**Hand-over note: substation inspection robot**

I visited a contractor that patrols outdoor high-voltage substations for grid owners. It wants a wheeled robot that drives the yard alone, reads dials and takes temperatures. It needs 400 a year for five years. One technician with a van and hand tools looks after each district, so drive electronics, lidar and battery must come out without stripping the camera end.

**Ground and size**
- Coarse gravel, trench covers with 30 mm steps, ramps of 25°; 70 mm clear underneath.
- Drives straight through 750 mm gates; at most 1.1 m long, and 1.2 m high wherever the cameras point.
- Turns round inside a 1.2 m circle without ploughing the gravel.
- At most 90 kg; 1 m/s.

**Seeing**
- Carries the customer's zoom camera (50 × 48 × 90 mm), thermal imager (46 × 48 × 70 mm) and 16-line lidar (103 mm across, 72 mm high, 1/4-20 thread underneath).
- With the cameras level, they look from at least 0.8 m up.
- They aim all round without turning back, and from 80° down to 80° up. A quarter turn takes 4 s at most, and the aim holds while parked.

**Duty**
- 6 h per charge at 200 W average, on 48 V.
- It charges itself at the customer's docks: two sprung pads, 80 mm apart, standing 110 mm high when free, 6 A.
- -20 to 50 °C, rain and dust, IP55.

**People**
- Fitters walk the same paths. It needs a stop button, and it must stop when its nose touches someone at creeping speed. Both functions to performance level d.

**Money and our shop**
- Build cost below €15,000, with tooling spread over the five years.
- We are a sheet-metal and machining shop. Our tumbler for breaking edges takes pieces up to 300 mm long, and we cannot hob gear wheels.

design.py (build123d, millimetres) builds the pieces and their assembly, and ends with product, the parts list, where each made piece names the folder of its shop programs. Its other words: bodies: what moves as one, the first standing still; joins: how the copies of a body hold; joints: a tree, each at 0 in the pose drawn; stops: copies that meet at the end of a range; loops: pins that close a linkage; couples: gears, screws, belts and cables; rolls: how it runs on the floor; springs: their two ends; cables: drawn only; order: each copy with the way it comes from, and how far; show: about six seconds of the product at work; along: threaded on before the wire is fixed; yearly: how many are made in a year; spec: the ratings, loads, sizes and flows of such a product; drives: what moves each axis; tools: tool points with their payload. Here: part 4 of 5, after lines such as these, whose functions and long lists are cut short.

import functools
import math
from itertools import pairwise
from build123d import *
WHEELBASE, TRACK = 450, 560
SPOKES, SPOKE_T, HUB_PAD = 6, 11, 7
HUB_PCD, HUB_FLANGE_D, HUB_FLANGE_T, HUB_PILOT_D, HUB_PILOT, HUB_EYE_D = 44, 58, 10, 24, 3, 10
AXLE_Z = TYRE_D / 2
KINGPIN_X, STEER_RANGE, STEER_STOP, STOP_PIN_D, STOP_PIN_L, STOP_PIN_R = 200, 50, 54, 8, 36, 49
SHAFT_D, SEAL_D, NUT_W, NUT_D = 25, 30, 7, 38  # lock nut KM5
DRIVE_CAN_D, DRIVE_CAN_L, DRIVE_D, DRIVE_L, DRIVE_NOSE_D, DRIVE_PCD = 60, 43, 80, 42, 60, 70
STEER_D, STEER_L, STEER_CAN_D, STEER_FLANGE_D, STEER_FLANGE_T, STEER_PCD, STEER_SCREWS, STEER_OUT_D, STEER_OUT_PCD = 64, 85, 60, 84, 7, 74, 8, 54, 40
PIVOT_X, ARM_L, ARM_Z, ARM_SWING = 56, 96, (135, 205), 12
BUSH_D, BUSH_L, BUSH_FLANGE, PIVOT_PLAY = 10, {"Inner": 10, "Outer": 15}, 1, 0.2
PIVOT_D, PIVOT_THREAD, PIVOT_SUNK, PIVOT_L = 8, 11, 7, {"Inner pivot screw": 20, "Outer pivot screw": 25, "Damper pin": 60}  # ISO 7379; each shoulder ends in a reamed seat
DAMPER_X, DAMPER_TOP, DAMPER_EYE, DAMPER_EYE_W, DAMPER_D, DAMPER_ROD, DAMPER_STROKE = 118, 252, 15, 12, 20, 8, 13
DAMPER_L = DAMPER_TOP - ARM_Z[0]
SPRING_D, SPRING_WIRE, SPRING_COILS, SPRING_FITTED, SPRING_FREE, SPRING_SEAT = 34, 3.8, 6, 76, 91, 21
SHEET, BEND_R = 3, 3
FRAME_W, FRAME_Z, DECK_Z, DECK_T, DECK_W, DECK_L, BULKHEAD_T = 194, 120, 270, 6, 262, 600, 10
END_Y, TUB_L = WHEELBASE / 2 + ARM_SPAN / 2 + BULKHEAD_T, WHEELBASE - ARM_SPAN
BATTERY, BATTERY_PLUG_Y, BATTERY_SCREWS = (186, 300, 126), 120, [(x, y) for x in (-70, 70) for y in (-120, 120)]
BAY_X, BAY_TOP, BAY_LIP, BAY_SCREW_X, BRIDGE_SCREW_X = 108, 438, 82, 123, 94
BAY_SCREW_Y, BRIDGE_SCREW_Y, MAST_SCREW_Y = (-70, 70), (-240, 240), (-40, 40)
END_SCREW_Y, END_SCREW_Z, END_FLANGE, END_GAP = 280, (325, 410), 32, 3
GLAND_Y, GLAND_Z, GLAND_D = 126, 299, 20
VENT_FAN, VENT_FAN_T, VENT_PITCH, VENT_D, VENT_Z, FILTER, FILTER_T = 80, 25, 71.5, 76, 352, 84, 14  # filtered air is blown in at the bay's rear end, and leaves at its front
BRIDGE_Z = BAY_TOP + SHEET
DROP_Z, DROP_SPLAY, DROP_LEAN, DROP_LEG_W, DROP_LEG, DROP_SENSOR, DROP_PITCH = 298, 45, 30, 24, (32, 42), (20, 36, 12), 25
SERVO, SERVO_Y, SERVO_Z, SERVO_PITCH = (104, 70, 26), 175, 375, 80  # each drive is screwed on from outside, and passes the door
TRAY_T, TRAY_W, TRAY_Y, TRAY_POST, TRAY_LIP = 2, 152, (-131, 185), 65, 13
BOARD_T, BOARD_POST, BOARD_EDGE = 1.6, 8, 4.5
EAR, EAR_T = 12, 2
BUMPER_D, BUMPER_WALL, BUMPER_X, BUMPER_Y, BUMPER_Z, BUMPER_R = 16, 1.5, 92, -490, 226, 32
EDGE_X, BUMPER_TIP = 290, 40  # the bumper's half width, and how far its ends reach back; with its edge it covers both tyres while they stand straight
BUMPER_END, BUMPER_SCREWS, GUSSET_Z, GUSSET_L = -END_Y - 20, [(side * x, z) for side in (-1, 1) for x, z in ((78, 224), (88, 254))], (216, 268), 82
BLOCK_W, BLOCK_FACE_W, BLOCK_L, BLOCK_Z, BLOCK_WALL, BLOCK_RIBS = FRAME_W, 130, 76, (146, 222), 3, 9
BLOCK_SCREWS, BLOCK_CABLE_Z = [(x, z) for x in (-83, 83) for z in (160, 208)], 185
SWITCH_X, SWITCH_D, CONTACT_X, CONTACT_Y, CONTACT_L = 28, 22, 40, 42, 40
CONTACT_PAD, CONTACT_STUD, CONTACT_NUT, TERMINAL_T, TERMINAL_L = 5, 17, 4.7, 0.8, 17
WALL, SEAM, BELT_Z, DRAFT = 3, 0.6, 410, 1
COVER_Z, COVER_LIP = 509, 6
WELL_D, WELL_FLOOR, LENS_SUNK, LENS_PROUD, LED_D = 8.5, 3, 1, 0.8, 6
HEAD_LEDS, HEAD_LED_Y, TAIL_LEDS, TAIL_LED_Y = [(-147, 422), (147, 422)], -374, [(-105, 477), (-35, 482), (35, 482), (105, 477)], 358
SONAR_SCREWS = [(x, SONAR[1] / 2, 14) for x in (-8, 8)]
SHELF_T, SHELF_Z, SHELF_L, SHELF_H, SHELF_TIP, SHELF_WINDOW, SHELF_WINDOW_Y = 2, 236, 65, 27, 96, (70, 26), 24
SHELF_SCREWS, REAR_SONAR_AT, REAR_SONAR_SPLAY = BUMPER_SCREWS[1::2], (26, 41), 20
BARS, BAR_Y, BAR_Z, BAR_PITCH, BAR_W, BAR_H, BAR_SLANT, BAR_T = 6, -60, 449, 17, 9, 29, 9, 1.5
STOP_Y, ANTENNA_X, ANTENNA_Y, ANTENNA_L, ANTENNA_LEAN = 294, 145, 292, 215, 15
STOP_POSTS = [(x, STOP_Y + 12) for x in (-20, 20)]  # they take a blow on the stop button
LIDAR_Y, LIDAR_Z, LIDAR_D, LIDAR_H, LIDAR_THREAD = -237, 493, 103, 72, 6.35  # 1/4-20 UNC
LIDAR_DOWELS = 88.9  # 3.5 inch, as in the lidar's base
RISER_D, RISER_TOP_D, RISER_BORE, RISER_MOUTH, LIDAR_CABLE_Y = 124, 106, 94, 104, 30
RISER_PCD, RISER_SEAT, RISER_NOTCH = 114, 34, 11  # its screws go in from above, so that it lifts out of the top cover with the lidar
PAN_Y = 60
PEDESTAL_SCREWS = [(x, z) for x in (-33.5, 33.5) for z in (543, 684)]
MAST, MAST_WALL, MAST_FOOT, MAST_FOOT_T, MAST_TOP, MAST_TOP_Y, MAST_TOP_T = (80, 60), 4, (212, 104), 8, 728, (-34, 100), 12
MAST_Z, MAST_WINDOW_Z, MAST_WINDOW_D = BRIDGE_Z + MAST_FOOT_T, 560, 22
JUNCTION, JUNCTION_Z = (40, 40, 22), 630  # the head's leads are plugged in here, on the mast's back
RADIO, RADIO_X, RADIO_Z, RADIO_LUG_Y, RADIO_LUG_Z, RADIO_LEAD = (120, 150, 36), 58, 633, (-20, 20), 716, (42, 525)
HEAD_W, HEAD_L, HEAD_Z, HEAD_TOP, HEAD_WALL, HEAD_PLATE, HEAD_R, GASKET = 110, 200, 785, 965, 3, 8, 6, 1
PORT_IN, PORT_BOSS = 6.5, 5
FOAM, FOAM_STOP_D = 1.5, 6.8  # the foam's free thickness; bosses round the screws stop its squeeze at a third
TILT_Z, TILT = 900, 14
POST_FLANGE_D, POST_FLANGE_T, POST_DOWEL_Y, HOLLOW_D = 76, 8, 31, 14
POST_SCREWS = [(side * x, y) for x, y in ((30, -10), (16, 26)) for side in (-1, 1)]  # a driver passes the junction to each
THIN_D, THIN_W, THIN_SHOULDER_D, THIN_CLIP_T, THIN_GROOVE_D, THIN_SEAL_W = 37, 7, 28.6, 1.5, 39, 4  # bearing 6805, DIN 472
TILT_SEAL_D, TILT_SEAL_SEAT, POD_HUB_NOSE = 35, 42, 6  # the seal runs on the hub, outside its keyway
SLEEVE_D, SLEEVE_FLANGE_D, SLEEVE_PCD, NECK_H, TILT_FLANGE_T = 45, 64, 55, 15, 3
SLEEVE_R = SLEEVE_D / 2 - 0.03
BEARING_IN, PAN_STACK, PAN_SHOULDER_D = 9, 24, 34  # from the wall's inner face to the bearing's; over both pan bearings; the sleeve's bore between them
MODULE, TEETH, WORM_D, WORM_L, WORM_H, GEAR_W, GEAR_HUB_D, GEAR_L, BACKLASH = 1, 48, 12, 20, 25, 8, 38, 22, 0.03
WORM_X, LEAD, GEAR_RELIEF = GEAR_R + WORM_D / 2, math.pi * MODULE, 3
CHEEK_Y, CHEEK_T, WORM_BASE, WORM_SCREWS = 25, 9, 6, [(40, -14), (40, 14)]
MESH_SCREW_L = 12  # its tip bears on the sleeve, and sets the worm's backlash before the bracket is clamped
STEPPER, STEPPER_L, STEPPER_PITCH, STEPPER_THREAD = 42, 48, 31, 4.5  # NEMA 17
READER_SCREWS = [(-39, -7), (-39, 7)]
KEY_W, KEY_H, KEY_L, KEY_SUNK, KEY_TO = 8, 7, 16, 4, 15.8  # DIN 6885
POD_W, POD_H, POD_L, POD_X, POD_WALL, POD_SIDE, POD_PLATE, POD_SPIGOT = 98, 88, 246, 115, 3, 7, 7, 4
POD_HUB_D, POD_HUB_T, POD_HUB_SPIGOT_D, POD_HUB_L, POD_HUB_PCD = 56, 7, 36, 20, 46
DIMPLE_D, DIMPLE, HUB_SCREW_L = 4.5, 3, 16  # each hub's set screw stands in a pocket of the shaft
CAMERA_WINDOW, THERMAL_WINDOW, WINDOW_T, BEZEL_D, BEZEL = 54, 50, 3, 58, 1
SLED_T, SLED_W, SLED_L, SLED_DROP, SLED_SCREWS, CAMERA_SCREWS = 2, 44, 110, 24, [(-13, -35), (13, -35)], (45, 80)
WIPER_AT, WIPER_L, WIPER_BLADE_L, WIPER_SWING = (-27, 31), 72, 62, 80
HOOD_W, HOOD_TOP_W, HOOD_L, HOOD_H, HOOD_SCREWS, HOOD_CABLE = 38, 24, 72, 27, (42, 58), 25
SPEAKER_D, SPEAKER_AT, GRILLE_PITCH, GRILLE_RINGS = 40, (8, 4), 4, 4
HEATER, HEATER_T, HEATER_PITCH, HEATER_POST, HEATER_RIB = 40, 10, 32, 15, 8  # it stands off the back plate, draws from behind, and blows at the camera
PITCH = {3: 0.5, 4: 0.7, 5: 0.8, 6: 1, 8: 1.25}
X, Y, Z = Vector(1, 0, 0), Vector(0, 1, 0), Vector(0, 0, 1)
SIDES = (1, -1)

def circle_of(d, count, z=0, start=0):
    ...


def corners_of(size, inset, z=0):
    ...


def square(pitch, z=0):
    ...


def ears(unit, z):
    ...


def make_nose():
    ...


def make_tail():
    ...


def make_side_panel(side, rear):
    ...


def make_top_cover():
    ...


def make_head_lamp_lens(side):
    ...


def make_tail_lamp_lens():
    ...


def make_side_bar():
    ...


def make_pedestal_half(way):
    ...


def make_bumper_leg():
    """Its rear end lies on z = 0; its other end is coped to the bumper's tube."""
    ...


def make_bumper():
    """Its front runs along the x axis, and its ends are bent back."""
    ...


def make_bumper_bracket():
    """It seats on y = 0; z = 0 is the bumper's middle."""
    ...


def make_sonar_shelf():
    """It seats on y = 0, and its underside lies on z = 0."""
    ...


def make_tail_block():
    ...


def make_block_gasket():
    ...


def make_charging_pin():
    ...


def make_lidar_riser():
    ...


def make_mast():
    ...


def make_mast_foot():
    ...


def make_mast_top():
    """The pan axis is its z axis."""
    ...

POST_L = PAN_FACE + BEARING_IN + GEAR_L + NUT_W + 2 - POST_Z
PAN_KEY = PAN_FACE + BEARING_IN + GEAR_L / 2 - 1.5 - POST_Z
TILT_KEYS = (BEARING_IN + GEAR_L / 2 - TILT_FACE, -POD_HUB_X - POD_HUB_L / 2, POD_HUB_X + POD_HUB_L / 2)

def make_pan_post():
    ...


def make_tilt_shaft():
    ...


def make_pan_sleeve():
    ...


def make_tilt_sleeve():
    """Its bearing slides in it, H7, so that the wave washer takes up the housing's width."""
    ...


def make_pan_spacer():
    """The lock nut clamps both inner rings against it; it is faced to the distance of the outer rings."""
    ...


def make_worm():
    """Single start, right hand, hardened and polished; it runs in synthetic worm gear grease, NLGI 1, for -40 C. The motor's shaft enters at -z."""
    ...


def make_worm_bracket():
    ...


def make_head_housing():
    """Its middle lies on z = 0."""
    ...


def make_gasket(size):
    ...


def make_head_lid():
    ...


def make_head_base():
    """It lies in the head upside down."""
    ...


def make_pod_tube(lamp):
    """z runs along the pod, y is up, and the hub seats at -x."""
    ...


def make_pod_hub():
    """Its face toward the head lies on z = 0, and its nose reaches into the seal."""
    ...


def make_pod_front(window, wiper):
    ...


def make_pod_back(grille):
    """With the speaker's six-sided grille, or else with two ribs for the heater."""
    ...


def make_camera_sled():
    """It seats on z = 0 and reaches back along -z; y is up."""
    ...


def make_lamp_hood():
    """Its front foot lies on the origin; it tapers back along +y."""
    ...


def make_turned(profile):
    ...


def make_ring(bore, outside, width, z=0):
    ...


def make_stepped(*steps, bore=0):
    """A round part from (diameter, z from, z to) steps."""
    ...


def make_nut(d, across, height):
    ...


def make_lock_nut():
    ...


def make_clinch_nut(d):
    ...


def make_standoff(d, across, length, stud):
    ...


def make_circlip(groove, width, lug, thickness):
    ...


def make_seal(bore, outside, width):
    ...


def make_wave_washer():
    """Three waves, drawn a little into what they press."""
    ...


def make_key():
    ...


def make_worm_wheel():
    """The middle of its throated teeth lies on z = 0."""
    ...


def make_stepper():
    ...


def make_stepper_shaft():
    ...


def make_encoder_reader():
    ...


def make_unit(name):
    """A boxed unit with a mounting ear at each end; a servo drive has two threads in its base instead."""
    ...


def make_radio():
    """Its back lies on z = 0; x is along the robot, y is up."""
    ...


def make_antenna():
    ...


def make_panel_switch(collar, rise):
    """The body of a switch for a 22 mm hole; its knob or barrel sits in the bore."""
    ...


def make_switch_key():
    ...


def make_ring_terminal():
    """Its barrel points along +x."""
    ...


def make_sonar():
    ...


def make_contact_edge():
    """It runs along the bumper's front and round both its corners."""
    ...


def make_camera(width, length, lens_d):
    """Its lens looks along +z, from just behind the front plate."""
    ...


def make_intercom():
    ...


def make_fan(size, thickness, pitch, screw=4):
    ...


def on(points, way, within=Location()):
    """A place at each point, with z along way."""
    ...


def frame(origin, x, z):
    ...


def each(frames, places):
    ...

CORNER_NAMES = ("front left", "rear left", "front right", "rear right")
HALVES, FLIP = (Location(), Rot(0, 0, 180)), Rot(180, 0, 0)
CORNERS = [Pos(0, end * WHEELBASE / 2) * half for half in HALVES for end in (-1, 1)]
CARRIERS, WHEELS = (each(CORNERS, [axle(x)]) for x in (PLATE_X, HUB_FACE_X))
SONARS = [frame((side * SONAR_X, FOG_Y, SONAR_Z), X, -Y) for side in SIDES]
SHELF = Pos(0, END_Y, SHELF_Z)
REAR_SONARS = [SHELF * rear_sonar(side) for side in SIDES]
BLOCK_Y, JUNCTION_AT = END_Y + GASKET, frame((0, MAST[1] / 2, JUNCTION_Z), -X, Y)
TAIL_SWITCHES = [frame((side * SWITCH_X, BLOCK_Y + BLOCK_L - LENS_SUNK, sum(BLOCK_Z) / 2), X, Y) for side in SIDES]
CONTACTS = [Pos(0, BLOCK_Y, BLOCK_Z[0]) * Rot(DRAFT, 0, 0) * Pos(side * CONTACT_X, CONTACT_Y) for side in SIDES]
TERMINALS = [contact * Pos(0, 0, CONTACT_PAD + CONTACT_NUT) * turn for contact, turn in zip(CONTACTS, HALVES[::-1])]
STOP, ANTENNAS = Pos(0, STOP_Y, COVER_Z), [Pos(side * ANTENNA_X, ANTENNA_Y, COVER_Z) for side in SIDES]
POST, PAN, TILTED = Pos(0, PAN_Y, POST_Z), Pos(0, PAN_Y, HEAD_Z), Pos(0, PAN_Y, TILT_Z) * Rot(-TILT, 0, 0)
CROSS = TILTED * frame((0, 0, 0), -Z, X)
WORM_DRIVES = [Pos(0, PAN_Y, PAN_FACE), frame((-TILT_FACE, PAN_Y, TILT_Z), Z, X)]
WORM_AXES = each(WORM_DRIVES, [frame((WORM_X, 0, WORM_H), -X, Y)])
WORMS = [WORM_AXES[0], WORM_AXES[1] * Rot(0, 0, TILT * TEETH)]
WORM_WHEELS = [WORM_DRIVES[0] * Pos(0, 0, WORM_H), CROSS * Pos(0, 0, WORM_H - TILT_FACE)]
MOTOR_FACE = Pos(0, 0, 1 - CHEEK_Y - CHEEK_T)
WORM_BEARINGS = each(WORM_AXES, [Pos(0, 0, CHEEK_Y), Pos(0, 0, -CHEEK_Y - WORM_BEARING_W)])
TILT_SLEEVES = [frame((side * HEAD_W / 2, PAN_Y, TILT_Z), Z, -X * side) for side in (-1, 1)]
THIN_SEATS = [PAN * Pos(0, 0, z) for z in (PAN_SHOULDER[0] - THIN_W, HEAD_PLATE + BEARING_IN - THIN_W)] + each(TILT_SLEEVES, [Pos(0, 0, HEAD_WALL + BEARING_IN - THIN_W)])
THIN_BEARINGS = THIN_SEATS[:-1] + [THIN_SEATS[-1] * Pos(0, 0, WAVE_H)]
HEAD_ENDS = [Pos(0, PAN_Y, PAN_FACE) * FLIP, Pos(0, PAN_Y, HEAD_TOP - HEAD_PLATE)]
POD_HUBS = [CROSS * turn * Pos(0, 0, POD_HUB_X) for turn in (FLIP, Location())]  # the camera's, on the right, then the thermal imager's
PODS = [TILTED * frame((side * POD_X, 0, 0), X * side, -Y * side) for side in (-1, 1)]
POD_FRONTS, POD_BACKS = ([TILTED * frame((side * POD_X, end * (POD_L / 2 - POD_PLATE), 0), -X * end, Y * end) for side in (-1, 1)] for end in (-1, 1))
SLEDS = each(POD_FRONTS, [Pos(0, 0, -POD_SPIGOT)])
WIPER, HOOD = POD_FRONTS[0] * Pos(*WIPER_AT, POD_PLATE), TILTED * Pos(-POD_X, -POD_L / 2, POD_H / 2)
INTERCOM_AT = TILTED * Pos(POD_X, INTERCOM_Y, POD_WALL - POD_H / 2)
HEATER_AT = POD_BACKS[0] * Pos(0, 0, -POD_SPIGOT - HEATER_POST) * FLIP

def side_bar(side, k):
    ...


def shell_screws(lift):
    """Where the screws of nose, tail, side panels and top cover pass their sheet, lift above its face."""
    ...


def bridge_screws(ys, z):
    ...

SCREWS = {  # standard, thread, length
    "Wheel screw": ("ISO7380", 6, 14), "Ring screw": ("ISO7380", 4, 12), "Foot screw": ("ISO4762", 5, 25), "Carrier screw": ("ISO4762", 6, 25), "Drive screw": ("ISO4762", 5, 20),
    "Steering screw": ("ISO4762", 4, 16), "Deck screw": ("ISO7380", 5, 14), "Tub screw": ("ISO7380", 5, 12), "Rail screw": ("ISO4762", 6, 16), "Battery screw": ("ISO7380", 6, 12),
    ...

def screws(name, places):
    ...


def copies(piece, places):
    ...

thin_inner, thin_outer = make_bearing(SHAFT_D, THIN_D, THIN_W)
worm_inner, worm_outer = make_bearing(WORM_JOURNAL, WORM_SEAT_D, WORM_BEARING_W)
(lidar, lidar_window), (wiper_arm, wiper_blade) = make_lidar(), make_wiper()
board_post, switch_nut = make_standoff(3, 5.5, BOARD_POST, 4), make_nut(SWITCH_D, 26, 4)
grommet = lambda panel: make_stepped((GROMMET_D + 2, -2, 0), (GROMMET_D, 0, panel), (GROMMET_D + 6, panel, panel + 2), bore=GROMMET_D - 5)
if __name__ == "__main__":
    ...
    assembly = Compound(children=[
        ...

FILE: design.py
        *copies(make_clinch_nut(6), each(bridge_screws(BRIDGE_SCREW_Y + MAST_SCREW_Y, BAY_TOP - SHEET), [FLIP])),  # Bridge nut
        *copies(make_clinch_nut(4), on([(x, y, BAY_TOP) for x, y in STOP_POSTS], -Z)),  # Stop post nut
        *copies(make_standoff(4, 7, COVER_Z - WALL - BRIDGE_Z, 6), [Pos(x, y, BRIDGE_Z) for x, y in STOP_POSTS]),  # Stop post
        *screws("Bridge screw", bridge_screws(BRIDGE_SCREW_Y, BRIDGE_Z)),  # Bridge screw
        *copies(grommet(SHEET), [Pos(0, y, BAY_TOP) for y in (LIDAR_Y + LIDAR_CABLE_Y, 0, STOP_Y - 50)] + each(HALVES, on([(0, DECK_L / 2, END_SCREW_Z[1])], -Y))),  # Bay grommet

        Pos(0, -END_Y, BUMPER_Z) * make_bumper_bracket(),  # Bumper bracket-1
        *copies(make_bumper_leg(), [frame((side * BUMPER_X, BUMPER_END, BUMPER_Z), X, -Y) for side in SIDES]),  # Bumper leg
        Pos(0, BUMPER_Y, BUMPER_Z) * make_bumper(),  # Bumper-1
        *copies(make_stepped((BUMPER_D - 2 * BUMPER_WALL, -6, 0), (BUMPER_D, 0, 1.5), bore=6), on([(side * x, y, BUMPER_Z) for x, y in ((BUMPER_X, BUMPER_END), (EDGE_X, BUMPER_Y + BUMPER_TIP)) for side in SIDES], Y)),  # Bumper grommet
        Pos(0, BUMPER_Y, BUMPER_Z) * make_contact_edge(),  # Contact edge-1
        *screws("Bumper screw", on([(x, -END_Y - SHEET, z) for x, z in BUMPER_SCREWS], -Y)),  # Bumper screw
        frame((0, END_Y - BULKHEAD_T, BLOCK_CABLE_Z), X, Y) * grommet(BULKHEAD_T),  # Block grommet-1
        frame((0, END_Y + (GASKET - FOAM) / 2, sum(BLOCK_Z) / 2), X, Y) * make_block_gasket(),  # Block gasket-1
        Pos(0, BLOCK_Y, BLOCK_Z[0]) * make_tail_block(),  # Tail block-1
        *screws("Block screw", on([(x, END_Y + WELL_FLOOR, z) for x, z in BLOCK_SCREWS], Y)),  # Block screw
        *copies(make_charging_pin(), CONTACTS),  # Charging pin
        *copies(make_nut(5, 8, CONTACT_NUT), each(CONTACTS, [Pos(0, 0, CONTACT_PAD)]) + each(TERMINALS, [Pos(0, 0, TERMINAL_T)])),  # Charging pin nut
        *copies(make_ring_terminal(), TERMINALS),  # Charging terminal
        TAIL_SWITCHES[0] * make_panel_switch(26, 4),  # Key switch-1
        TAIL_SWITCHES[0] * make_switch_key(),  # Switch key-1
        TAIL_SWITCHES[1] * make_panel_switch(26, 3),  # Start button-1
        TAIL_SWITCHES[1] * make_stepped((16, -8, 3)),  # Start button cap-1
        STOP * make_panel_switch(29, 11),  # Emergency stop button-1
        STOP * make_turned([(0, -3), (8, -3), (8, 17), (17, 18), (18, 28), (15, 31), (0, 32)]),  # Emergency stop head-1
        *copies(switch_nut, each(TAIL_SWITCHES, [Pos(0, 0, LENS_SUNK - BLOCK_WALL - 4)]) + [STOP * Pos(0, 0, -WALL - 4)]),  # Switch nut

        make_nose(),  # Nose-1
        *copies(make_sonar(), SONARS),  # Ultrasonic sensor
        *copies(make_sonar(), REAR_SONARS),  # Rear ultrasonic sensor
        SHELF * make_sonar_shelf(),  # Sonar shelf-1
        *screws("Sensor screw", each(REAR_SONARS, on(SONAR_SCREWS, Y, Pos(0, SHELF_T)))),  # Sensor screw
        *screws("Shelf screw", on([(x, END_Y + SHELF_T, z) for x, z in SHELF_SCREWS], Y)),  # Shelf screw
        make_tail(),  # Tail-1
        make_side_panel(1, rear=False),  # Front left panel-1
        make_side_panel(1, rear=True),  # Rear left panel-1
        make_side_panel(-1, rear=False),  # Front right panel-1
        make_side_panel(-1, rear=True),  # Rear right panel-1
        make_top_cover(),  # Top cover-1
        *screws("Shell screw", shell_screws(WELL_FLOOR)),  # Shell screw
        *copies(make_clinch_nut(4), each(shell_screws(-SHEET), [FLIP])),  # Shell nut
        make_head_lamp_lens(1),  # Left lamp lens-1
        make_head_lamp_lens(-1),  # Right lamp lens-1
        make_tail_lamp_lens(),  # Tail lamp lens-1
        *copies(make_stepped((10, -8, 0), (LED_D - 0.04, 0, 10)), on([(x, HEAD_LED_Y, z) for x, z in HEAD_LEDS], -Y) + on([(x, TAIL_LED_Y, z) for x, z in TAIL_LEDS], Y)),  # Lamp
        *copies(make_side_bar(), [side_bar(side, k) for side in SIDES for k in range(BARS)]),  # Side bar
        *copies(make_antenna(), ANTENNAS),  # Whip antenna
        *copies(make_nut(6.35, 10, 3), each(ANTENNAS, [Pos(0, 0, -WALL - 3)])),  # Antenna nut
        Pos(0, LIDAR_Y, BRIDGE_Z) * make_lidar_riser(),  # Lidar riser-1
        *screws("Riser screw", on(circle_of(RISER_PCD, 4, BRIDGE_Z + RISER_SEAT, 45), Z, Pos(0, LIDAR_Y))),  # Riser screw
        *copies(make_clinch_nut(4), on(circle_of(RISER_PCD, 4, BAY_TOP, 45), -Z, Pos(0, LIDAR_Y))),  # Riser nut
        *copies(make_stepped((4, 0, 10)), on(circle_of(LIDAR_DOWELS, 2, LIDAR_Z - 6), Z, Pos(0, LIDAR_Y))),  # Lidar dowel
        Pos(0, LIDAR_Y, LIDAR_Z) * lidar,  # Lidar-1
        Pos(0, LIDAR_Y, LIDAR_Z) * lidar_window,  # Lidar window-1
        Pos(0, LIDAR_Y, LIDAR_Z - 6) * make_stepped((9.5, -6.35, 0), (LIDAR_THREAD, 0, 12.7)),  # Lidar screw-1

        Pos(0, 0, BRIDGE_Z) * make_mast_foot(),  # Mast foot-1
        Pos(0, 0, MAST_Z) * make_mast(),  # Mast-1
        Pos(0, PAN_Y, MAST_TOP) * make_mast_top(),  # Mast top-1
        *screws("Mast screw", bridge_screws(MAST_SCREW_Y, MAST_Z)),  # Mast screw
        JUNCTION_AT * make_unit("Head junction"),  # Head junction-1
        *screws("Junction screw", on(ears((0, 0, *JUNCTION), EAR_T), Z, JUNCTION_AT)),  # Junction screw
        make_pedestal_half(-1),  # Pedestal cover-1
        make_pedestal_half(1),  # Pedestal back-1
        *screws("Pedestal screw", [place for side in (-1, 1) for place in on([(x, side * (MAST[1] / 2 + WELL_FLOOR), z) for x, z in PEDESTAL_SCREWS], Y * side)]),  # Pedestal screw
        *copies(make_standoff(4, 7, RADIO_X - MAST[0] / 2, 6), on([(MAST[0] / 2, y, RADIO_LUG_Z) for y in RADIO_LUG_Y], X)),  # Radio standoff
        frame((RADIO_X, 0, RADIO_Z), Y, X) * make_radio(),  # Radio box-1
        *screws("Radio screw", on([(RADIO_X + 4, y, RADIO_LUG_Z) for y in RADIO_LUG_Y], X)),  # Radio screw

        POST * make_pan_post(),  # Pan post-1
        *screws("Post screw", on([(x, y, -MAST_TOP_T) for x, y in POST_SCREWS], -Z, POST)),  # Post screw

        POST * Pos(0, POST_DOWEL_Y, HUB_PILOT - 10) * make_stepped((4, 0, 10)),  # Post dowel-1
        PAN * make_pan_sleeve(),  # Pan sleeve-1
        *copies(make_tilt_sleeve(), TILT_SLEEVES),  # Tilt sleeve
        *copies(thin_outer, THIN_BEARINGS),  # Head bearing outer ring
        *copies(thin_inner, THIN_BEARINGS),  # Head bearing inner ring
        *copies(make_circlip(THIN_GROOVE_D, 3.6, 5.5, THIN_CLIP_T), each(THIN_SEATS[2:], [Pos(0, 0, -THIN_CLIP_T)])),  # Head circlip
        THIN_SEATS[0] * Pos(0, 0, THIN_W) * make_pan_spacer(),  # Pan spacer-1
        THIN_SEATS[-1] * make_wave_washer(),  # Wave washer-1
        PAN * Pos(0, 0, -NECK_H) * make_seal(SEAL_D, THIN_D, THIN_SEAL_W),  # Pan seal-1
        *copies(make_seal(TILT_SEAL_D, TILT_SEAL_SEAT, THIN_SEAL_W), each(TILT_SLEEVES, [Pos(0, 0, -TILT_FLANGE_T)])),  # Tilt seal
        HEAD_ENDS[0] * make_head_base(),  # Head base-1
        Pos(0, PAN_Y, (HEAD_Z + HEAD_TOP) / 2) * make_head_housing(),  # Head housing-1
        HEAD_ENDS[1] * make_head_lid(),  # Head lid-1
        *copies(make_gasket((HEAD_W, HEAD_L)), each(HEAD_ENDS, [Pos(0, 0, -(GASKET + FOAM) / 2)])),  # Head gasket
        *screws("Head screw", each(HEAD_ENDS, on(corners_of((HEAD_W, HEAD_L), PORT_IN, HEAD_PLATE - 2.5), Z))),  # Head screw
        *screws("Neck screw", on(circle_of(SLEEVE_PCD, 4, HEAD_PLATE, 45), Z, PAN)),  # Neck screw
        *screws("Sleeve screw", each(TILT_SLEEVES, on(circle_of(SLEEVE_PCD, 4, -TILT_FLANGE_T, 45), -Z))),  # Sleeve screw
        *copies(make_worm_wheel(), WORM_WHEELS),  # Worm wheel
        *copies(make_ring(GEAR_HUB_D + 0.05, 46, 6, BEARING_IN + GEAR_RELIEF - WORM_H), WORM_WHEELS),  # Encoder ring
        *copies(make_encoder_reader(), WORM_DRIVES),  # Encoder reader
        *screws("Pan reader screw", on([(x, y, -HEAD_PLATE) for x, y in READER_SCREWS], -Z, WORM_DRIVES[0])),  # Pan reader screw
        *screws("Tilt reader screw", on([(x, y, -HEAD_WALL) for x, y in READER_SCREWS], -Z, WORM_DRIVES[1])),  # Tilt reader screw
        *copies(make_worm_bracket(), WORM_DRIVES),  # Worm bracket
        *screws("Mesh screw", each(WORM_DRIVES, on([(SLEEVE_R + MESH_SCREW_L, 0, WORM_BASE / 2)], X))),  # Mesh screw
        *screws("Pan bracket screw", on([(x, y, -HEAD_PLATE) for x, y in WORM_SCREWS], -Z, WORM_DRIVES[0])),  # Pan bracket screw
        *screws("Tilt bracket screw", on([(x, y, -HEAD_WALL) for x, y in WORM_SCREWS], -Z, WORM_DRIVES[1])),  # Tilt bracket screw
        *copies(make_worm(), WORMS),  # Worm
        *copies(worm_outer, WORM_BEARINGS),  # Worm bearing outer ring
        *copies(worm_inner, WORM_BEARINGS),  # Worm bearing inner ring
        *copies(make_stepper(), each(WORM_AXES, [MOTOR_FACE])),  # Stepper motor
        *copies(make_stepper_shaft(), each(WORMS, [MOTOR_FACE])),  # Stepper shaft
        *screws("Stepper screw", each(WORM_AXES, on(square(STEPPER_PITCH, -CHEEK_Y), Z))),  # Stepper screw
        *screws("Worm set screw", each(WORMS, on([(0, 6, 5 - CHEEK_Y)], Y))),  # Worm set screw
        *copies(make_key(), [shaft * frame((SHAFT_D / 2 - KEY_SUNK, 0, z), Z, X) for shaft, heights in ((POST, [PAN_KEY]), (CROSS, TILT_KEYS)) for z in heights]),  # Key
        POST * Pos(0, 0, POST_L - NUT_W - 2) * make_lock_nut(),  # Post nut-1
        POST * Pos(0, 0, POST_L) * make_turned([(0, -22), (HOLLOW_D / 2 - 0.05, -22), (HOLLOW_D / 2 - 0.05, 0), (12, 0), (12, 3), (4.55, 3), (4.55, -1.95), (6.05, -1.95), (6.05, -6.05), (0, -6.05)]),  # Slip ring-1
        POST * Pos(0, 0, POST_L) * make_stepped((12, -6, -2), (9, -2, 10)),  # Slip ring rotor-1
        CROSS * make_tilt_shaft(),  # Tilt shaft-1
        *copies(make_stepped((HOLLOW_D, -6, 0), (HOLLOW_D + 4, 0, 1.5), bore=10), each(POD_HUBS, [Pos(0, 0, POD_HUB_L)])),  # Shaft grommet
        *copies(make_pod_hub(), POD_HUBS),  # Pod hub
        *screws("Hub set screw", each(POD_HUBS, on([(DIMPLE - SHAFT_D / 2 - HUB_SCREW_L, 0, POD_HUB_T / 2)], -X))),  # Hub set screw
        *screws("Pod hub screw", each(POD_HUBS, on(circle_of(POD_HUB_PCD, 4, start=45), -Z))),  # Pod hub screw
        PODS[0] * make_pod_tube(lamp=True),  # Camera pod-1
        PODS[1] * make_pod_tube(lamp=False),  # Thermal pod-1
        POD_FRONTS[0] * make_pod_front(CAMERA_WINDOW, wiper=True),  # Camera front plate-1
        POD_FRONTS[1] * make_pod_front(THERMAL_WINDOW, wiper=False),  # Thermal front plate-1
        POD_BACKS[0] * make_pod_back(grille=False),  # Camera back plate-1
        POD_BACKS[1] * make_pod_back(grille=True),  # Thermal back plate-1
        *copies(make_gasket((POD_W, POD_H)), each(POD_FRONTS + POD_BACKS, [Pos(0, 0, -(GASKET + FOAM) / 2)])),  # Pod gasket
        *screws("Pod screw", each(POD_FRONTS + POD_BACKS, on(corners_of((POD_W, POD_H), PORT_IN, POD_PLATE - 2.5), Z))),  # Pod screw
        POD_FRONTS[0] * make_stepped((CAMERA_WINDOW, POD_PLATE - WINDOW_T, POD_PLATE)),  # Camera window-1
        POD_FRONTS[1] * make_stepped((THERMAL_WINDOW, POD_PLATE - WINDOW_T - 1.5, POD_PLATE - 1.5)),  # Thermal window-1
        *copies(make_camera_sled(), SLEDS),  # Camera sled
        *screws("Sled screw", each(SLEDS, on([(x, y, -SLED_T) for x, y in SLED_SCREWS], -Z))),  # Sled screw
        SLEDS[0] * make_camera(50, 90, 44),  # Zoom camera-1
        SLEDS[1] * make_camera(46, 70, 40),  # Thermal imager-1
        *screws("Camera screw", each(SLEDS, on([(0, -SLED_DROP - SLED_T, -z) for z in CAMERA_SCREWS], -Y))),  # Camera screw
        HEATER_AT * make_fan(HEATER, HEATER_T, HEATER_PITCH, 3),  # Pod fan heater-1
        *copies(make_standoff(3, 5.5, HEATER_POST, 5), on(square(HEATER_PITCH, -HEATER_POST), Z, HEATER_AT)),  # Heater standoff
        *screws("Heater screw", on(square(HEATER_PITCH, HEATER_T), Z, HEATER_AT)),  # Heater screw
        POD_BACKS[1] * Pos(*SPEAKER_AT, POD_PLATE - 3) * FLIP * make_turned([(0, 2), (SPEAKER_D / 2 - 2, 0.5), (SPEAKER_D / 2 - 2, 0), (SPEAKER_D / 2, 0), (SPEAKER_D / 2, 3), (11, 6), (11, 12), (0, 12)]),  # Speaker-1
        POD_BACKS[1] * Pos(-22, -26, POD_PLATE - 3) * make_stepped((9.7, -4.5, 0)),  # Microphone-1
        INTERCOM_AT * make_intercom(),  # Intercom-1
        WIPER * make_turned([(0, -POD_PLATE - 34), (6, -POD_PLATE - 34), (6, 3 - POD_PLATE - POD_SPIGOT + 4), (2.02, 3 - POD_PLATE - POD_SPIGOT + 4), (2.02, -POD_PLATE - 4.05), (0, -POD_PLATE - 4.05)]),  # Wiper gearmotor-1
        WIPER * wiper_arm,  # Wiper arm-1
        WIPER * wiper_blade,  # Wiper blade-1
        HOOD * Pos(0, HOOD_CABLE) * make_stepped((6, -POD_WALL - 1, 0), (9, 0, 1.5), bore=2),  # Lamp grommet-1
        HOOD * make_lamp_hood(),  # Lamp hood-1
        HOOD * frame((0, 0, HOOD_H / 2), X, Y) * make_stepped((17.9, 0, 12)),  # Fill lamp-1
        *screws("Hood screw", on([(0, y, 4) for y in HOOD_SCREWS], Z, HOOD)),  # Hood screw
    ])


# The product
def made(name, material, finish, **more):
    return {name: {"folder": name.lower().replace(" ", "_"), "material": material, "finish": finish, **more}}


def bought(name, what, material=None, finish=None, grams=None, **more):
    return {name: {"bought": what, **{word: value for word, value in (("material", material), ("finish", finish), ("grams", grams)) if value}, **more}}


def thread(d, start, end, male=False, pitch=None):
    return {"male": male, "d": d, "pitch": pitch or PITCH[d], "from": list(start), "to": list(end)}


def tapped(points, way, d, depth):
    return [thread(d, point, Vector(point) + way * depth) for point in points]


def of(name, *numbers):
    return [f"{name}-{number}" for number in numbers]


def run(name, first, last):
    return of(name, *range(first, last + 1))


def nth(name, k, count=1):
    """The copies of a piece that the kth corner, drive or pod has."""
    return run(name, k * count + 1, (k + 1) * count)


PLATE, BENT, PROFILE, SHELL = "aluminium 6061-T6", "aluminium 5052-H32", "aluminium 6063-T6", "PC-ABS"
BLACK, HEAD_GREY = "#17181b paint", "#33363d paint"
MADE = [
    *[made(name, PLATE, BLACK) for name in ("Bulkhead", "Frame web", "Deck", "Suspension arm", "Damper clevis", "Steering housing", "Carrier foot", "Carrier plate", "Pan sleeve")],
    *[made(name, BENT, BLACK) for name in ("Battery tub", "Bay wall", "Bay end", "Shell bracket", "Bridge", "Service door")],
    *[made(name, BENT, "aluminium") for name in ("Electronics tray", "Camera sled")],
    *[made(name, PLATE, "aluminium") for name in ("Mast foot", "Mast", "Mast top", "Worm bracket", "Rim ring")],
    *[made(name, PROFILE, HEAD_GREY) for name in ("Head housing", "Camera pod", "Thermal pod")],
    *[made(name, PLATE, HEAD_GREY) for name in ("Head base", "Head lid", "Tilt sleeve", "Camera front plate", "Thermal front plate", "Camera back plate", "Thermal back plate")],
    *[made(name, SHELL, "#121317 paint") for name in ("Nose", "Tail", "Front left panel", "Rear left panel", "Front right panel", "Rear right panel")],
    *[made(name, SHELL, "#24262c paint") for name in ("Pedestal cover", "Pedestal back", "Tail block")], made("Top cover", SHELL, "#2b8fd6 paint"),
    *[made(name, "PC", "white plastic") for name in ("Left lamp lens", "Right lamp lens")], made("Tail lamp lens", "PC", "#c01820 plastic"), made("Side bar", "acrylic", "white plastic"),
    made("Worm", "alloy steel 42CrMo4", "steel"), *[made(name, "stainless steel 303", "stainless steel") for name in ("Pan post", "Pan spacer", "Tilt shaft")],
    made("Bumper", "mild steel S235", BLACK), made("Bumper leg", "mild steel S235", BLACK), made("Bumper bracket", "structural steel S355", BLACK), made("Pod hub", PLATE, "#33363d anodised aluminium"), made("Side rail", "stainless steel 304", "stainless steel"),
    made("Wheel", "aluminium A356", BLACK), made("Lidar riser", PLATE, "#5a5f68 paint"), made("Charging pin", "brass C360", "nickel"),
    made("Suspension spring", "spring steel", "#1f55b5 paint"), made("Lamp hood", "PA12", HEAD_GREY),
    *[made(name, "foam", "black rubber") for name in ("Head gasket", "Pod gasket", "Door gasket", "Block gasket", "Bay seal")],  # closed-cell EPDM
    *[made(name, "FR4", "green") for name in ("Power board", "Controller board", "Head board")], made("Sonar shelf", BENT, BLACK)]

WHEEL_DRIVE = "servo wheel gearmotor 48 V 300 W, planetary 40:1 with wheel bearings for 2.5 kN, 32 N m, with encoder, and spring brake 1 N m with release screw, IP65"
STEER_DRIVE = "servo gearmotor 48 V 100 W, strain wave 17-100 with crossed roller bearing for 124 N m, 24 N m, with absolute encoder, spring brake 0.5 N m and hollow shaft with through wiring for 15 A and +-60 deg, IP65"
STEPPER_NAME = "NEMA 17 stepper motor 24 V 1.5 A, 0.6 N m"
DAMPER_NAME, WIPER_NAME = "coil-over damper 117 mm, 26 mm stroke, with bump stop and polymer-lined eyes", "servo gearmotor 24 V 1 W, brushed, 0.2 N m, with encoder, shaft seal and leaf-sprung wiper arm"
LIDAR_NAME, RING_NAME = "16-line 3D lidar 12 V 8 W, 103 x 72", "capsule slip ring, 8 ways of 2 A and two Ethernet links, with M8 plugs"
ENCODER_NAME, GLAND_NAME = "absolute magnetic encoder ring 38 x 46 and reader, 3.3 V", "cable gland M20 x 1.5 with two-hole insert and lock nut"
STOP_NAME, KEY_NAME, START_NAME = "emergency stop button 22 mm, twist release, 2 NC", "key switch 22 mm, 2 positions, 48 V 10 A", "panel push button 22 mm, momentary, 2 NO, 24 V"
BARREL = [thread(SWITCH_D, (0, 0, -14), (0, 0, 0), True, 1.5)]
DRY_SCREWS = ("Shell screw", "Pedestal screw", "Block screw", "Radio screw", "Inlet screw", "Outlet screw", "Heater screw", "Door screw")  # thread lock would crack the plastic, or turn the doors' nuts
SHOULDER = [thread(6, (0, 0, -2.6), (0, 0, -PIVOT_THREAD), True)]
BOUGHT = [
    *[bought(name, f"{standard} M{d}x{length}" + ", thread lock" * (name not in DRY_SCREWS), finish="stainless steel" if name == "Wheel screw" else "black zinc flake") for name, (standard, d, length) in SCREWS.items()],
    *[bought(name, "CLINCH M4") for name in ("Riser nut", "End nut", "Tray nut", "Shell nut", "Door nut", "Stop post nut", "Fan nut")], bought("Board nut", "CLINCH M3"), bought("Bridge nut", "CLINCH M6"), bought("Charging pin nut", "ISO4032 M5"),
    bought("Charging terminal", "ring terminal M5 for 1.5 to 2.5 mm2", "copper", "tin", 1), bought("Lidar dowel", "ISO2338 4x10"), bought("Post dowel", "ISO2338 4x10"), bought("Web dowel", "ISO2338 4x16"),
    bought("Door spacer", "round spacer 8 x 4.3 x 2", "aluminium", "aluminium", 0.2),
    bought("Stop pin", "hardened dowel pin 8 m6 x 36, steel, ISO 8734", "hardened steel, 60 HRC", "ground steel", 14), bought("Carrier dowel", "ISO2338 5x18"), bought("Key", "parallel key DIN 6885 A 8 x 7 x 16", "steel C45", "steel", 6),
    *[bought(f"{name} bearing {ring} ring", f"BEARING {size}") for name, size in (("Head", 6805), ("Worm", 6900)) for ring in ("outer", "inner")],
    bought("Head circlip", "bore circlip DIN 472 37 x 1.5", "spring steel", "blackened steel", 4, flexible=True),
    bought("Wave washer", "bearing wave washer 36.6 x 31 x 0.45, 3.8 high when free, 60 N at 2", "spring steel", "blackened steel", 1, flexible=True),
    *[bought(name, f"rotary shaft seal {size}, nbr", "rubber", "black rubber", grams) for name, size, grams in (("Pan seal", "30 x 37 x 4", 4), ("Tilt seal", "35 x 42 x 4", 5))],
    bought("Post nut", "bearing lock nut KM5, M25 x 1.5, self-locking", "steel", "steel", 28, threads=[thread(SHAFT_D, (0, 0, 0), (0, 0, NUT_W), pitch=1.5)]),
    *[bought(f"{name} bush", f"flanged plain bush 8 x 10 x {length}, flange 15, plastic, for wet running", "acetal (POM) with PTFE", "dark grey plastic", 0.06 * length) for name, length in BUSH_L.items()],
    *[bought(name, f"shoulder screw 8 x {length}, M6, ISO 7379, A4-80, thread lock, barrier paste in its seat", "stainless steel A4-80", "stainless steel", 7 + 0.4 * length, threads=SHOULDER) for name, length in PIVOT_L.items()],
    bought("Spring collar", "self-locking spring collar M20 x 1.5 for the damper", "aluminium", "aluminium", 9, threads=[thread(DAMPER_D, (0, 0, 0), (0, 0, 5), pitch=1.5)]),
    bought("Damper body", DAMPER_NAME, "aluminium", "aluminium", 80, threads=[thread(DAMPER_D, (0, 0, -13), (0, 0, -40), True, 1.5)]), bought("Damper rod", DAMPER_NAME, "steel", "chrome", 60),
    bought("Steering gearmotor", STEER_DRIVE, "aluminium", "black paint", 1000),
    bought("Steering gearmotor shaft", STEER_DRIVE, "steel", "steel", 250, threads=tapped(circle_of(STEER_OUT_PCD, 6, start=30), -Z, 5, HUB_FLANGE_T)),
    bought("Wheel gearmotor", WHEEL_DRIVE, "steel", "black paint", 2100, threads=tapped(circle_of(DRIVE_PCD, 6, start=30), -Z, 5, 10)),
    bought("Wheel gearmotor shaft", WHEEL_DRIVE, "steel", "steel", 300, threads=tapped(circle_of(HUB_PCD, SPOKES), -Z, 6, HUB_FLANGE_T)),
    bought("Tyre", "pneumatic tyre 300 x 80 for an 8.5 inch rim", "rubber", "#35363a rubber", 950), bought("Inner tube", "butyl inner tube 300 x 80", "rubber", "black rubber", 130),
    bought("Tyre valve", "butyl inner tube 300 x 80", "rubber", "black rubber", 6),
    bought("Battery", "lithium iron phosphate battery 48 V 30 Ah with management board on CAN, protection, fuse, heater and thermistor, IP67", "aluminium", "dark grey paint", 13000, threads=tapped([(x, y, 0) for x, y in BATTERY_SCREWS], Z, 6, 12)),
    bought("Servo drive", "dual servo drive 48 V, 2 x 15 A, CAN, with two-channel safe torque off, which also cuts its two brake outputs", "aluminium", "black paint", 260, threads=tapped(circle_of(SERVO_PITCH, 2), Z, 4, 9)),
    bought("Contactor", "DC contactor 48 V 80 A, 24 V coil, with mirror contact and pre-charge relay", "PA6", "black plastic", 190),
    bought("Filter fan", "fan 12 V 3 W, 80 x 25, 80 m3/h, 70 Pa, ball bearings, IP55", "PBT", "black plastic", 80),
    bought("Air filter", "louvred filter hood for an 80 mm fan, with gasket and mat, IP55", "ASA", "black plastic", 45, threads=tapped(square(VENT_PITCH), Z, 4, 9)),
    bought("Fuse holder", "fuse holder with fuse 58 V 40 A", "PA6", "black plastic", 45), bought("Bay fan", "fan 12 V 1.5 W, 60 x 15, ball bearings", "PBT", "black plastic", 41),
    bought("Safety relay", "two-function safety relay 24 V 2 W, PL d: two two-channel inputs, one with manual and one with automatic reset and timed override, feedback input, 6 A contacts", "PA6", "yellow plastic", 200),
    bought("Brake chopper", "brake chopper 48 V, opens at 59 V, with 8 ohm resistor and thermal cut-out", "aluminium", "aluminium", 190),
    bought("Head junction", "junction block with keyed M8 sockets, IP67", "PBT", "black plastic", 50), bought("Intercom", "network intercom module 12 V 2 W, with amplifier and two ports", "ABS", "black plastic", 25),
    *[bought(name, "ultrasonic range sensor 12 V, 0.05 to 1.5 m, beam 70 x 25 deg, NPN, IP67", "PBT", finish, 20, threads=tapped(SONAR_SCREWS, -Y, 3, 8))
      for name, finish in (("Ultrasonic sensor", "#8d939e plastic"), ("Rear ultrasonic sensor", "black plastic"))],
    bought("Converter 24 V", "DC converter 48 V to 24 V, 150 W", "aluminium", "aluminium", 280), bought("Converter 12 V", "DC converter 48 V to 12 V, 60 W", "aluminium", "aluminium", 180),
    bought("Computer", "fanless computer 24 V 25 W, cooled through its base, -25 to 70 C", "aluminium", "dark grey paint", 1100), bought("Ethernet switch", "Ethernet switch, 5 ports with passive PoE, 12 V 3 W", "aluminium", "#27406b paint", 220),
    bought("Wireless bridge", "wireless bridge 5 GHz, 12 V 6 W, with a PoE output, for two outside antennas", "aluminium", "light grey paint", 200),
    bought("Drop sensor", "laser time-of-flight drop sensor 12 V, NPN", "PBT", "black plastic", 20, threads=tapped([(0, side * DROP_PITCH / 2, 0) for side in SIDES], Z, 3, 8)),
    bought("Contact edge", "safety contact edge 24 V, normally closed, hollow profile 14 x 24, 3 mm to switch and 15 mm of overtravel", "rubber EPDM", "black rubber", 160),
    bought("Cable gland", GLAND_NAME, "PA6", "black plastic", 10, threads=[thread(GLAND_D, (0, 0, -9), (0, 0, 0), True, 1.5)]), bought("Gland nut", "lock nut M20 x 1.5", "PA6", "black plastic", 2, threads=[thread(GLAND_D, (0, 0, 0), (0, 0, 4), pitch=1.5)]),
    *[bought(name, f"rubber grommet for a 20 mm hole in {panel} mm", "rubber", "black rubber", 2) for name, panel in (("Deck grommet", DECK_T), ("Bay grommet", SHEET), ("Block grommet", BULKHEAD_T))],
    *[bought(f"{name} grommet", f"push-in rubber grommet for a {hole} mm hole", "rubber", "black rubber", 1) for name, hole in (("Bumper", 13), ("Shaft", HOLLOW_D), ("Lamp", 6))],
    *[bought(name, f"hexagon standoff M{d} x {length}, male and female", *(("PA6", "white plastic") if name == "Heater standoff" else ("brass", "brass")), grams,
             threads=[thread(d, (0, 0, 0), (0, 0, -stud), True), thread(d, (0, 0, length), (0, 0, length - min(length - 1.5, 8)))])
      for name, d, length, stud, grams in (("Board standoff", 3, BOARD_POST, 4, 1.5), ("Tray standoff", 4, TRAY_POST, 6, 23), ("Stop post", 4, COVER_Z - WALL - BRIDGE_Z, 6, 23), ("Radio standoff", 4, 18, 6, 6),
                                           ("Heater standoff", 3, HEATER_POST, 5, 0.4))],
    bought("Key switch", KEY_NAME, "zinc", "chrome", 45, threads=BARREL), bought("Switch key", KEY_NAME, "brass", "nickel", 18),
    bought("Start button", START_NAME, "stainless steel", "stainless steel", 35, threads=BARREL), bought("Start button cap", START_NAME, "stainless steel", "stainless steel", 6),
    bought("Emergency stop button", STOP_NAME, "PA6", "#d9c27a plastic", 35, threads=BARREL), bought("Emergency stop head", STOP_NAME, "PA6", "#c4182a plastic", 14),
    bought("Switch nut", "panel nut M22 x 1.5", "PA6", "black plastic", 3, threads=[thread(SWITCH_D, (0, 0, 0), (0, 0, 4), pitch=1.5)]),
    bought("Lamp", "LED lamp 12 V 0.5 W", "PC", "white plastic", 2), bought("Fill lamp", "LED spot lamp 24 V 2 W", "aluminium", "chrome", 8),
    bought("Whip antenna", "whip antenna 5 GHz with bulkhead stud", "stainless steel", "stainless steel", 45, threads=[thread(6.35, (0, 0, -12), (0, 0, 0), True, 0.7)]),
    bought("Antenna nut", "bulkhead nut 1/4-36", "brass", "nickel", 1, threads=[thread(6.35, (0, 0, 0), (0, 0, 3), pitch=0.7)]),
    bought("Lidar", LIDAR_NAME, "aluminium", "aluminium", 780, threads=[thread(LIDAR_THREAD, (0, 0, 0), (0, 0, 9), pitch=1.27)]), bought("Lidar window", LIDAR_NAME, "PC", "#1d6f7c plastic", 50),
    bought("Lidar screw", "socket cap screw 1/4-20 x 1/2, thread lock", "stainless steel", "stainless steel", 6, threads=[thread(LIDAR_THREAD, (0, 0, 0), (0, 0, 12.7), True, 1.27)]),
    bought("Radio box", "outdoor radio gateway 12 V 3 W", "ASA", "#e4e2f2 plastic", 350),
    bought("Stepper motor", STEPPER_NAME, "steel", "black paint", 360, threads=tapped(square(STEPPER_PITCH), -Z, 3, STEPPER_THREAD)), bought("Stepper shaft", STEPPER_NAME, "stainless steel 303", "steel", 5),
    bought("Worm wheel", "throated worm wheel, module 1, 48 teeth, right hand, for a 12 mm worm, bore 25 H7 with keyway, packed with worm gear grease", "phosphor bronze", "bronze", 157),
    bought("Encoder ring", ENCODER_NAME, "steel", "steel", 24), bought("Encoder reader", ENCODER_NAME, "aluminium", "black paint", 15, threads=tapped([(x, y, 0) for x, y in READER_SCREWS], Z, 3, 8)),
    bought("Slip ring", RING_NAME, "aluminium", "black paint", 14), bought("Slip ring rotor", RING_NAME, "PA6", "black plastic", 3),
    bought("Camera window", "heated glass window 54 x 3, ITO coated, 24 V 3 W, with thermostat and thermal fuse", "glass", "clear", 17), bought("Thermal window", "germanium window 50 x 3", "glass", "#8d9bb5 plastic", 31),
    *[bought(name, what, "aluminium", "black paint", grams, threads=tapped([(0, -SLED_DROP, -z) for z in CAMERA_SCREWS], Y, 3, 6)) for name, what, grams in (("Zoom camera", "32x zoom block camera 12 V 5 W", 320), ("Thermal imager", "thermal imager core 640 x 512, 12 V 3 W", 230))],
    bought("Pod fan heater", "fan heater 24 V 10 W with thermostat and thermal fuse", "PBT", "black plastic", 22), bought("Speaker", "speaker 40 mm, 8 ohm, 1 W, waterproof", "steel", "black paint", 14), bought("Microphone", "electret microphone 9.7 mm, waterproof", "aluminium", "aluminium", 1),
    bought("Wiper gearmotor", WIPER_NAME, "steel", "steel", 16), bought("Wiper arm", WIPER_NAME, "stainless steel", "blackened steel", 7), bought("Wiper blade", "wiper rubber with lip, 62 long", "rubber EPDM", "black rubber", 1)]
PIECES = {name: entry for piece in MADE + BOUGHT for name, entry in piece.items()}


def put(names, way=None, travel=30, **more):
    return {"put": [names] if isinstance(names, str) else names, **({"from": list(way), "travel": travel} if way else {}), **more}


def group(name, steps, way, travel, **more):
    """What is built aside, and then put in as one."""
    return [{"group": name, "steps": steps}, put(f"@{name}", way, travel, **more)]


def both(names, way, travel=30):
    """The first half comes from way, the second from the other side."""
    return [put(names[:len(names) // 2], way, travel), put(names[len(names) // 2:], -way, travel)]


def bearing(name, number):
    return [f"{name} bearing outer ring-{number}", f"{name} bearing inner ring-{number}"]


def at(place, *point):
    return list((place * Pos(*point)).position)


def along(place, way):
    return (place * Pos(way)).position - place.position


def joined(how, names, *others):
    """Each copy with the other one, or an even share of the copies with each of the others."""
    names = [names] if isinstance(names, str) else names
    return [[name, others[k * len(others) // len(names)], how] for k, name in enumerate(names)]


def hinge(name, on, moves, point, axis, swing=None, **more):
    return {"name": name, "type": "hinge", "on": on, "moves": moves, "at": list(point), "axis": list(axis), **({"range": list(swing)} if swing else {}), **more}


BODIES, JOINS, JOINTS, LOOPS, STOPS, SPRINGS, DRIVES, CORNER_STEPS, WHEEL_STEPS = {"chassis": []}, [], [], [], [], [], [], [], []
for k, (corner, place) in enumerate(zip(CORNER_NAMES, CORNERS)):
    out, across, n = along(place, X), along(place, Y), k + 1
    lower, upper, upright, carrier, wheel, damper, rod = (f"{corner} {link}" for link in ("lower arm", "upper arm", "upright", "carrier", "wheel", "damper", "damper rod"))
    mine = lambda **counts: [copy for name, count in counts.items() for copy in nth(name.replace("_", " "), k, count)]
    arms, pins = mine(Suspension_arm=2), mine(Damper_pin=2)
    inner_screws, outer_screws, inner_bushes, outer_bushes = mine(Inner_pivot_screw=4), mine(Outer_pivot_screw=4), mine(Inner_bush=4), mine(Outer_bush=4)
    BODIES |= {
        lower: [arms[0], pins[0], *inner_screws[:2], *outer_bushes[:2]], upper: [arms[1], *inner_screws[2:], *outer_bushes[2:]],
        upright: outer_screws + mine(Steering_housing=1, Steering_gearmotor=1, Steering_screw=STEER_SCREWS),
        carrier: mine(Steering_gearmotor_shaft=1, Carrier_foot=1, Stop_pin=1, Foot_screw=6, Carrier_plate=1, Carrier_dowel=2, Carrier_screw=4, Wheel_gearmotor=1, Drive_screw=6),
        wheel: mine(Wheel_gearmotor_shaft=1, Wheel=1, Tyre=1, Inner_tube=1, Tyre_valve=1, Rim_ring=1, Ring_screw=SPOKES, Wheel_screw=SPOKES),
        damper: mine(Damper_body=1, Spring_collar=1, Suspension_spring=1), rod: mine(Damper_rod=1)}
    bulkheads = nth("Bulkhead", k % 2, 2)[::-1 if k < 2 else 1]
    JOINS += [*joined("press", inner_bushes[::2] + inner_bushes[1::2], *bulkheads), *joined("press", outer_bushes, *arms), *joined("press", mine(Carrier_dowel=2, Stop_pin=1), f"Carrier foot-{n}"),
              *joined("press", mine(Tyre=1, Tyre_valve=1), f"Wheel-{n}")]
    JOINTS += [hinge(f"{corner} suspension", "chassis", lower, at(place, PIVOT_X, 0, ARM_Z[0]), -across, (-ARM_SWING, ARM_SWING)),
               hinge(f"{corner} upper pivot", "chassis", upper, at(place, PIVOT_X, 0, ARM_Z[1]), -across),
               hinge(f"{corner} outer pivot", lower, upright, at(place, PIVOT_X + ARM_L, 0, ARM_Z[0]), -across),
               hinge(f"{corner} damper pivot", "chassis", damper, at(place, DAMPER_X, 0, DAMPER_TOP), -across),
               {"name": f"{corner} damper stroke", "type": "slide", "on": damper, "moves": rod, "at": at(place, DAMPER_X, 0, DAMPER_TOP - DAMPER_L / 2), "axis": list(Z), "range": [-DAMPER_STROKE, DAMPER_STROKE]},
               hinge(f"{corner} steering", upright, carrier, at(place, KINGPIN_X, 0, AXLE_Z), Z, (-STEER_RANGE, STEER_RANGE)),
               hinge(wheel, carrier, wheel, at(place, TRACK / 2, 0, AXLE_Z), X)]
    LOOPS += [{"between": [upper, upright], "at": at(place, PIVOT_X + ARM_L, 0, ARM_Z[1]), "axis": list(Y)}, {"between": [rod, lower], "at": at(place, DAMPER_X, 0, ARM_Z[0]), "axis": list(Y)}]
    STOPS += [{"joint": f"{corner} suspension", "at": side * ARM_SWING, "between": mine(Damper_rod=1, Damper_body=1)} for side in SIDES]
    SPRINGS += [{"copy": f"Suspension spring-{n}", "from": [rod, at(place, DAMPER_X, 0, ARM_Z[0] + SPRING_SEAT)], "to": [damper, at(place, DAMPER_X, 0, ARM_Z[0] + SPRING_SEAT + SPRING_FITTED)]}]
    DRIVES += [{"joint": f"{corner} steering", "by": mine(Steering_gearmotor=1, Steering_gearmotor_shaft=1), "rated": 24, "peak": 54, "speed": 60, "brake": True},
               {"joint": wheel, "by": mine(Wheel_gearmotor=1, Wheel_gearmotor_shaft=1), "rated": 32, "peak": 50, "speed": 450, "brake": True}]
    hub = [put(mine(Carrier_plate=1)), put(mine(Wheel_gearmotor=1, Wheel_gearmotor_shaft=1), -out, 60), put(mine(Drive_screw=6), out, 50)]
    foot = [put(mine(Carrier_foot=1)), put(mine(Stop_pin=1), Z), put(mine(Carrier_dowel=2), out)]
    strut = [put(mine(Damper_body=1, Damper_rod=1)), put(mine(Suspension_spring=1), Z, 110), put(mine(Spring_collar=1), Z)]
    steps = [put(mine(Steering_housing=1)), put(mine(Steering_gearmotor=1, Steering_gearmotor_shaft=1), Z, 40), put(mine(Steering_screw=STEER_SCREWS), Z, 70),
             *group(f"{corner} foot", foot, -Z, 30), put(mine(Foot_screw=6), -Z), *group(f"{corner} hub", hub, out, 100), put(mine(Carrier_screw=4), out, 50)]
    for level, name in enumerate((lower, upper)):
        steps += [*group(name, [put(arms[level]), *both(outer_bushes[2 * level:][:2], -across, 17)], -out, 40), *both(outer_screws[2 * level:][:2], across)]
    steps += [*group(damper, strut, Z, 170), put(pins[0], -across, 70), put(mine(Damper_clevis=1), Z), put(pins[1], -across, 70)]
    CORNER_STEPS += [put(inner_bushes[::2], -across, 12), put(inner_bushes[1::2], across, 12), *group(f"{corner} corner", steps, out, 100), put(inner_screws[::2], across), put(inner_screws[1::2], -across)]
    tyre = [put(mine(Tyre=1)), put(mine(Inner_tube=1), in_place="opened")]  # the tube is folded in, and its air opens it
    WHEEL_STEPS += [*group(wheel, [put(mine(Wheel=1)), *group(f"{corner} tyre", tyre, out, 90), put(mine(Tyre_valve=1), -along(WHEELS[k], Y)), put(mine(Rim_ring=1), out), put(mine(Ring_screw=SPOKES), out)], out, 90),
                    put(mine(Wheel_screw=SPOKES), out)]

SIGHT, POD_UP = along(TILTED, -Y), along(TILTED, Z)
BODIES |= {
    "head": ["Head base-1", "Head housing-1", "Head lid-1", "Pan sleeve-1", "Pan seal-1", "Wave washer-1", "Slip ring rotor-1", "Head board-1", *run("Board standoff", 9, 12), *run("Board screw", 9, 12),
             *[copy for name, count in (("Tilt sleeve", 2), ("Tilt seal", 2), ("Head bearing outer ring", 4), ("Head circlip", 2), ("Head gasket", 2), ("Head screw", 8), ("Neck screw", 4), ("Sleeve screw", 8),
                                        ("Encoder reader", 2), ("Pan reader screw", 2), ("Tilt reader screw", 2), ("Worm bracket", 2), ("Mesh screw", 2), ("Pan bracket screw", 2), ("Tilt bracket screw", 2),
                                        ("Worm bearing outer ring", 4), ("Stepper motor", 2), ("Stepper screw", 8)) for copy in run(name, 1, count)]],
    **{f"{axis} worm": of("Worm", k + 1) + of("Stepper shaft", k + 1) + of("Worm set screw", k + 1) + nth("Worm bearing inner ring", k, 2) for k, axis in enumerate(("pan", "tilt"))},
    "pods": ["Tilt shaft-1", "Worm wheel-2", "Encoder ring-2", *run("Key", 2, 4), *of("Head bearing inner ring", 3, 4),
             *[f"{pod} {piece}-1" for pod in ("Camera", "Thermal") for piece in ("pod", "front plate", "back plate", "window")],
             *[f"{name}-1" for name in ("Zoom camera", "Thermal imager", "Pod fan heater", "Speaker", "Microphone", "Intercom", "Wiper gearmotor", "Lamp hood", "Fill lamp", "Lamp grommet")],
             *[copy for name, count in (("Pod hub", 2), ("Shaft grommet", 2), ("Hub set screw", 2), ("Pod hub screw", 8), ("Pod gasket", 4), ("Pod screw", 16), ("Camera sled", 2), ("Sled screw", 4), ("Camera screw", 4), ("Hood screw", 2),
                                        ("Heater standoff", 4), ("Heater screw", 4)) for copy in run(name, 1, count)]],
    "wiper": ["Wiper arm-1", "Wiper blade-1"], "stop head": ["Emergency stop head-1"], "key": ["Switch key-1"], "start cap": ["Start button cap-1"]}
JOINTS += [hinge("pan", "chassis", "head", PAN.position, Z), hinge("tilt", "head", "pods", TILTED.position, -X, (-90 - TILT, 90 - TILT)),
           *[hinge(f"{axis} worm", "head", f"{axis} worm", place.position, along(place, Z)) for axis, place in zip(("pan", "tilt"), WORM_AXES)],
           hinge("wiper", "pods", "wiper", WIPER.position, SIGHT, (-WIPER_SWING, 0)), hinge("key", "chassis", "key", TAIL_SWITCHES[0].position, Y, (0, 90)),
           {"name": "emergency stop", "type": "slide", "on": "chassis", "moves": "stop head", "at": list(STOP.position), "axis": list(-Z), "range": [0, 5]},
           {"name": "start", "type": "slide", "on": "chassis", "moves": "start cap", "at": list(TAIL_SWITCHES[1].position), "axis": list(-Y), "range": [0, 2]}]
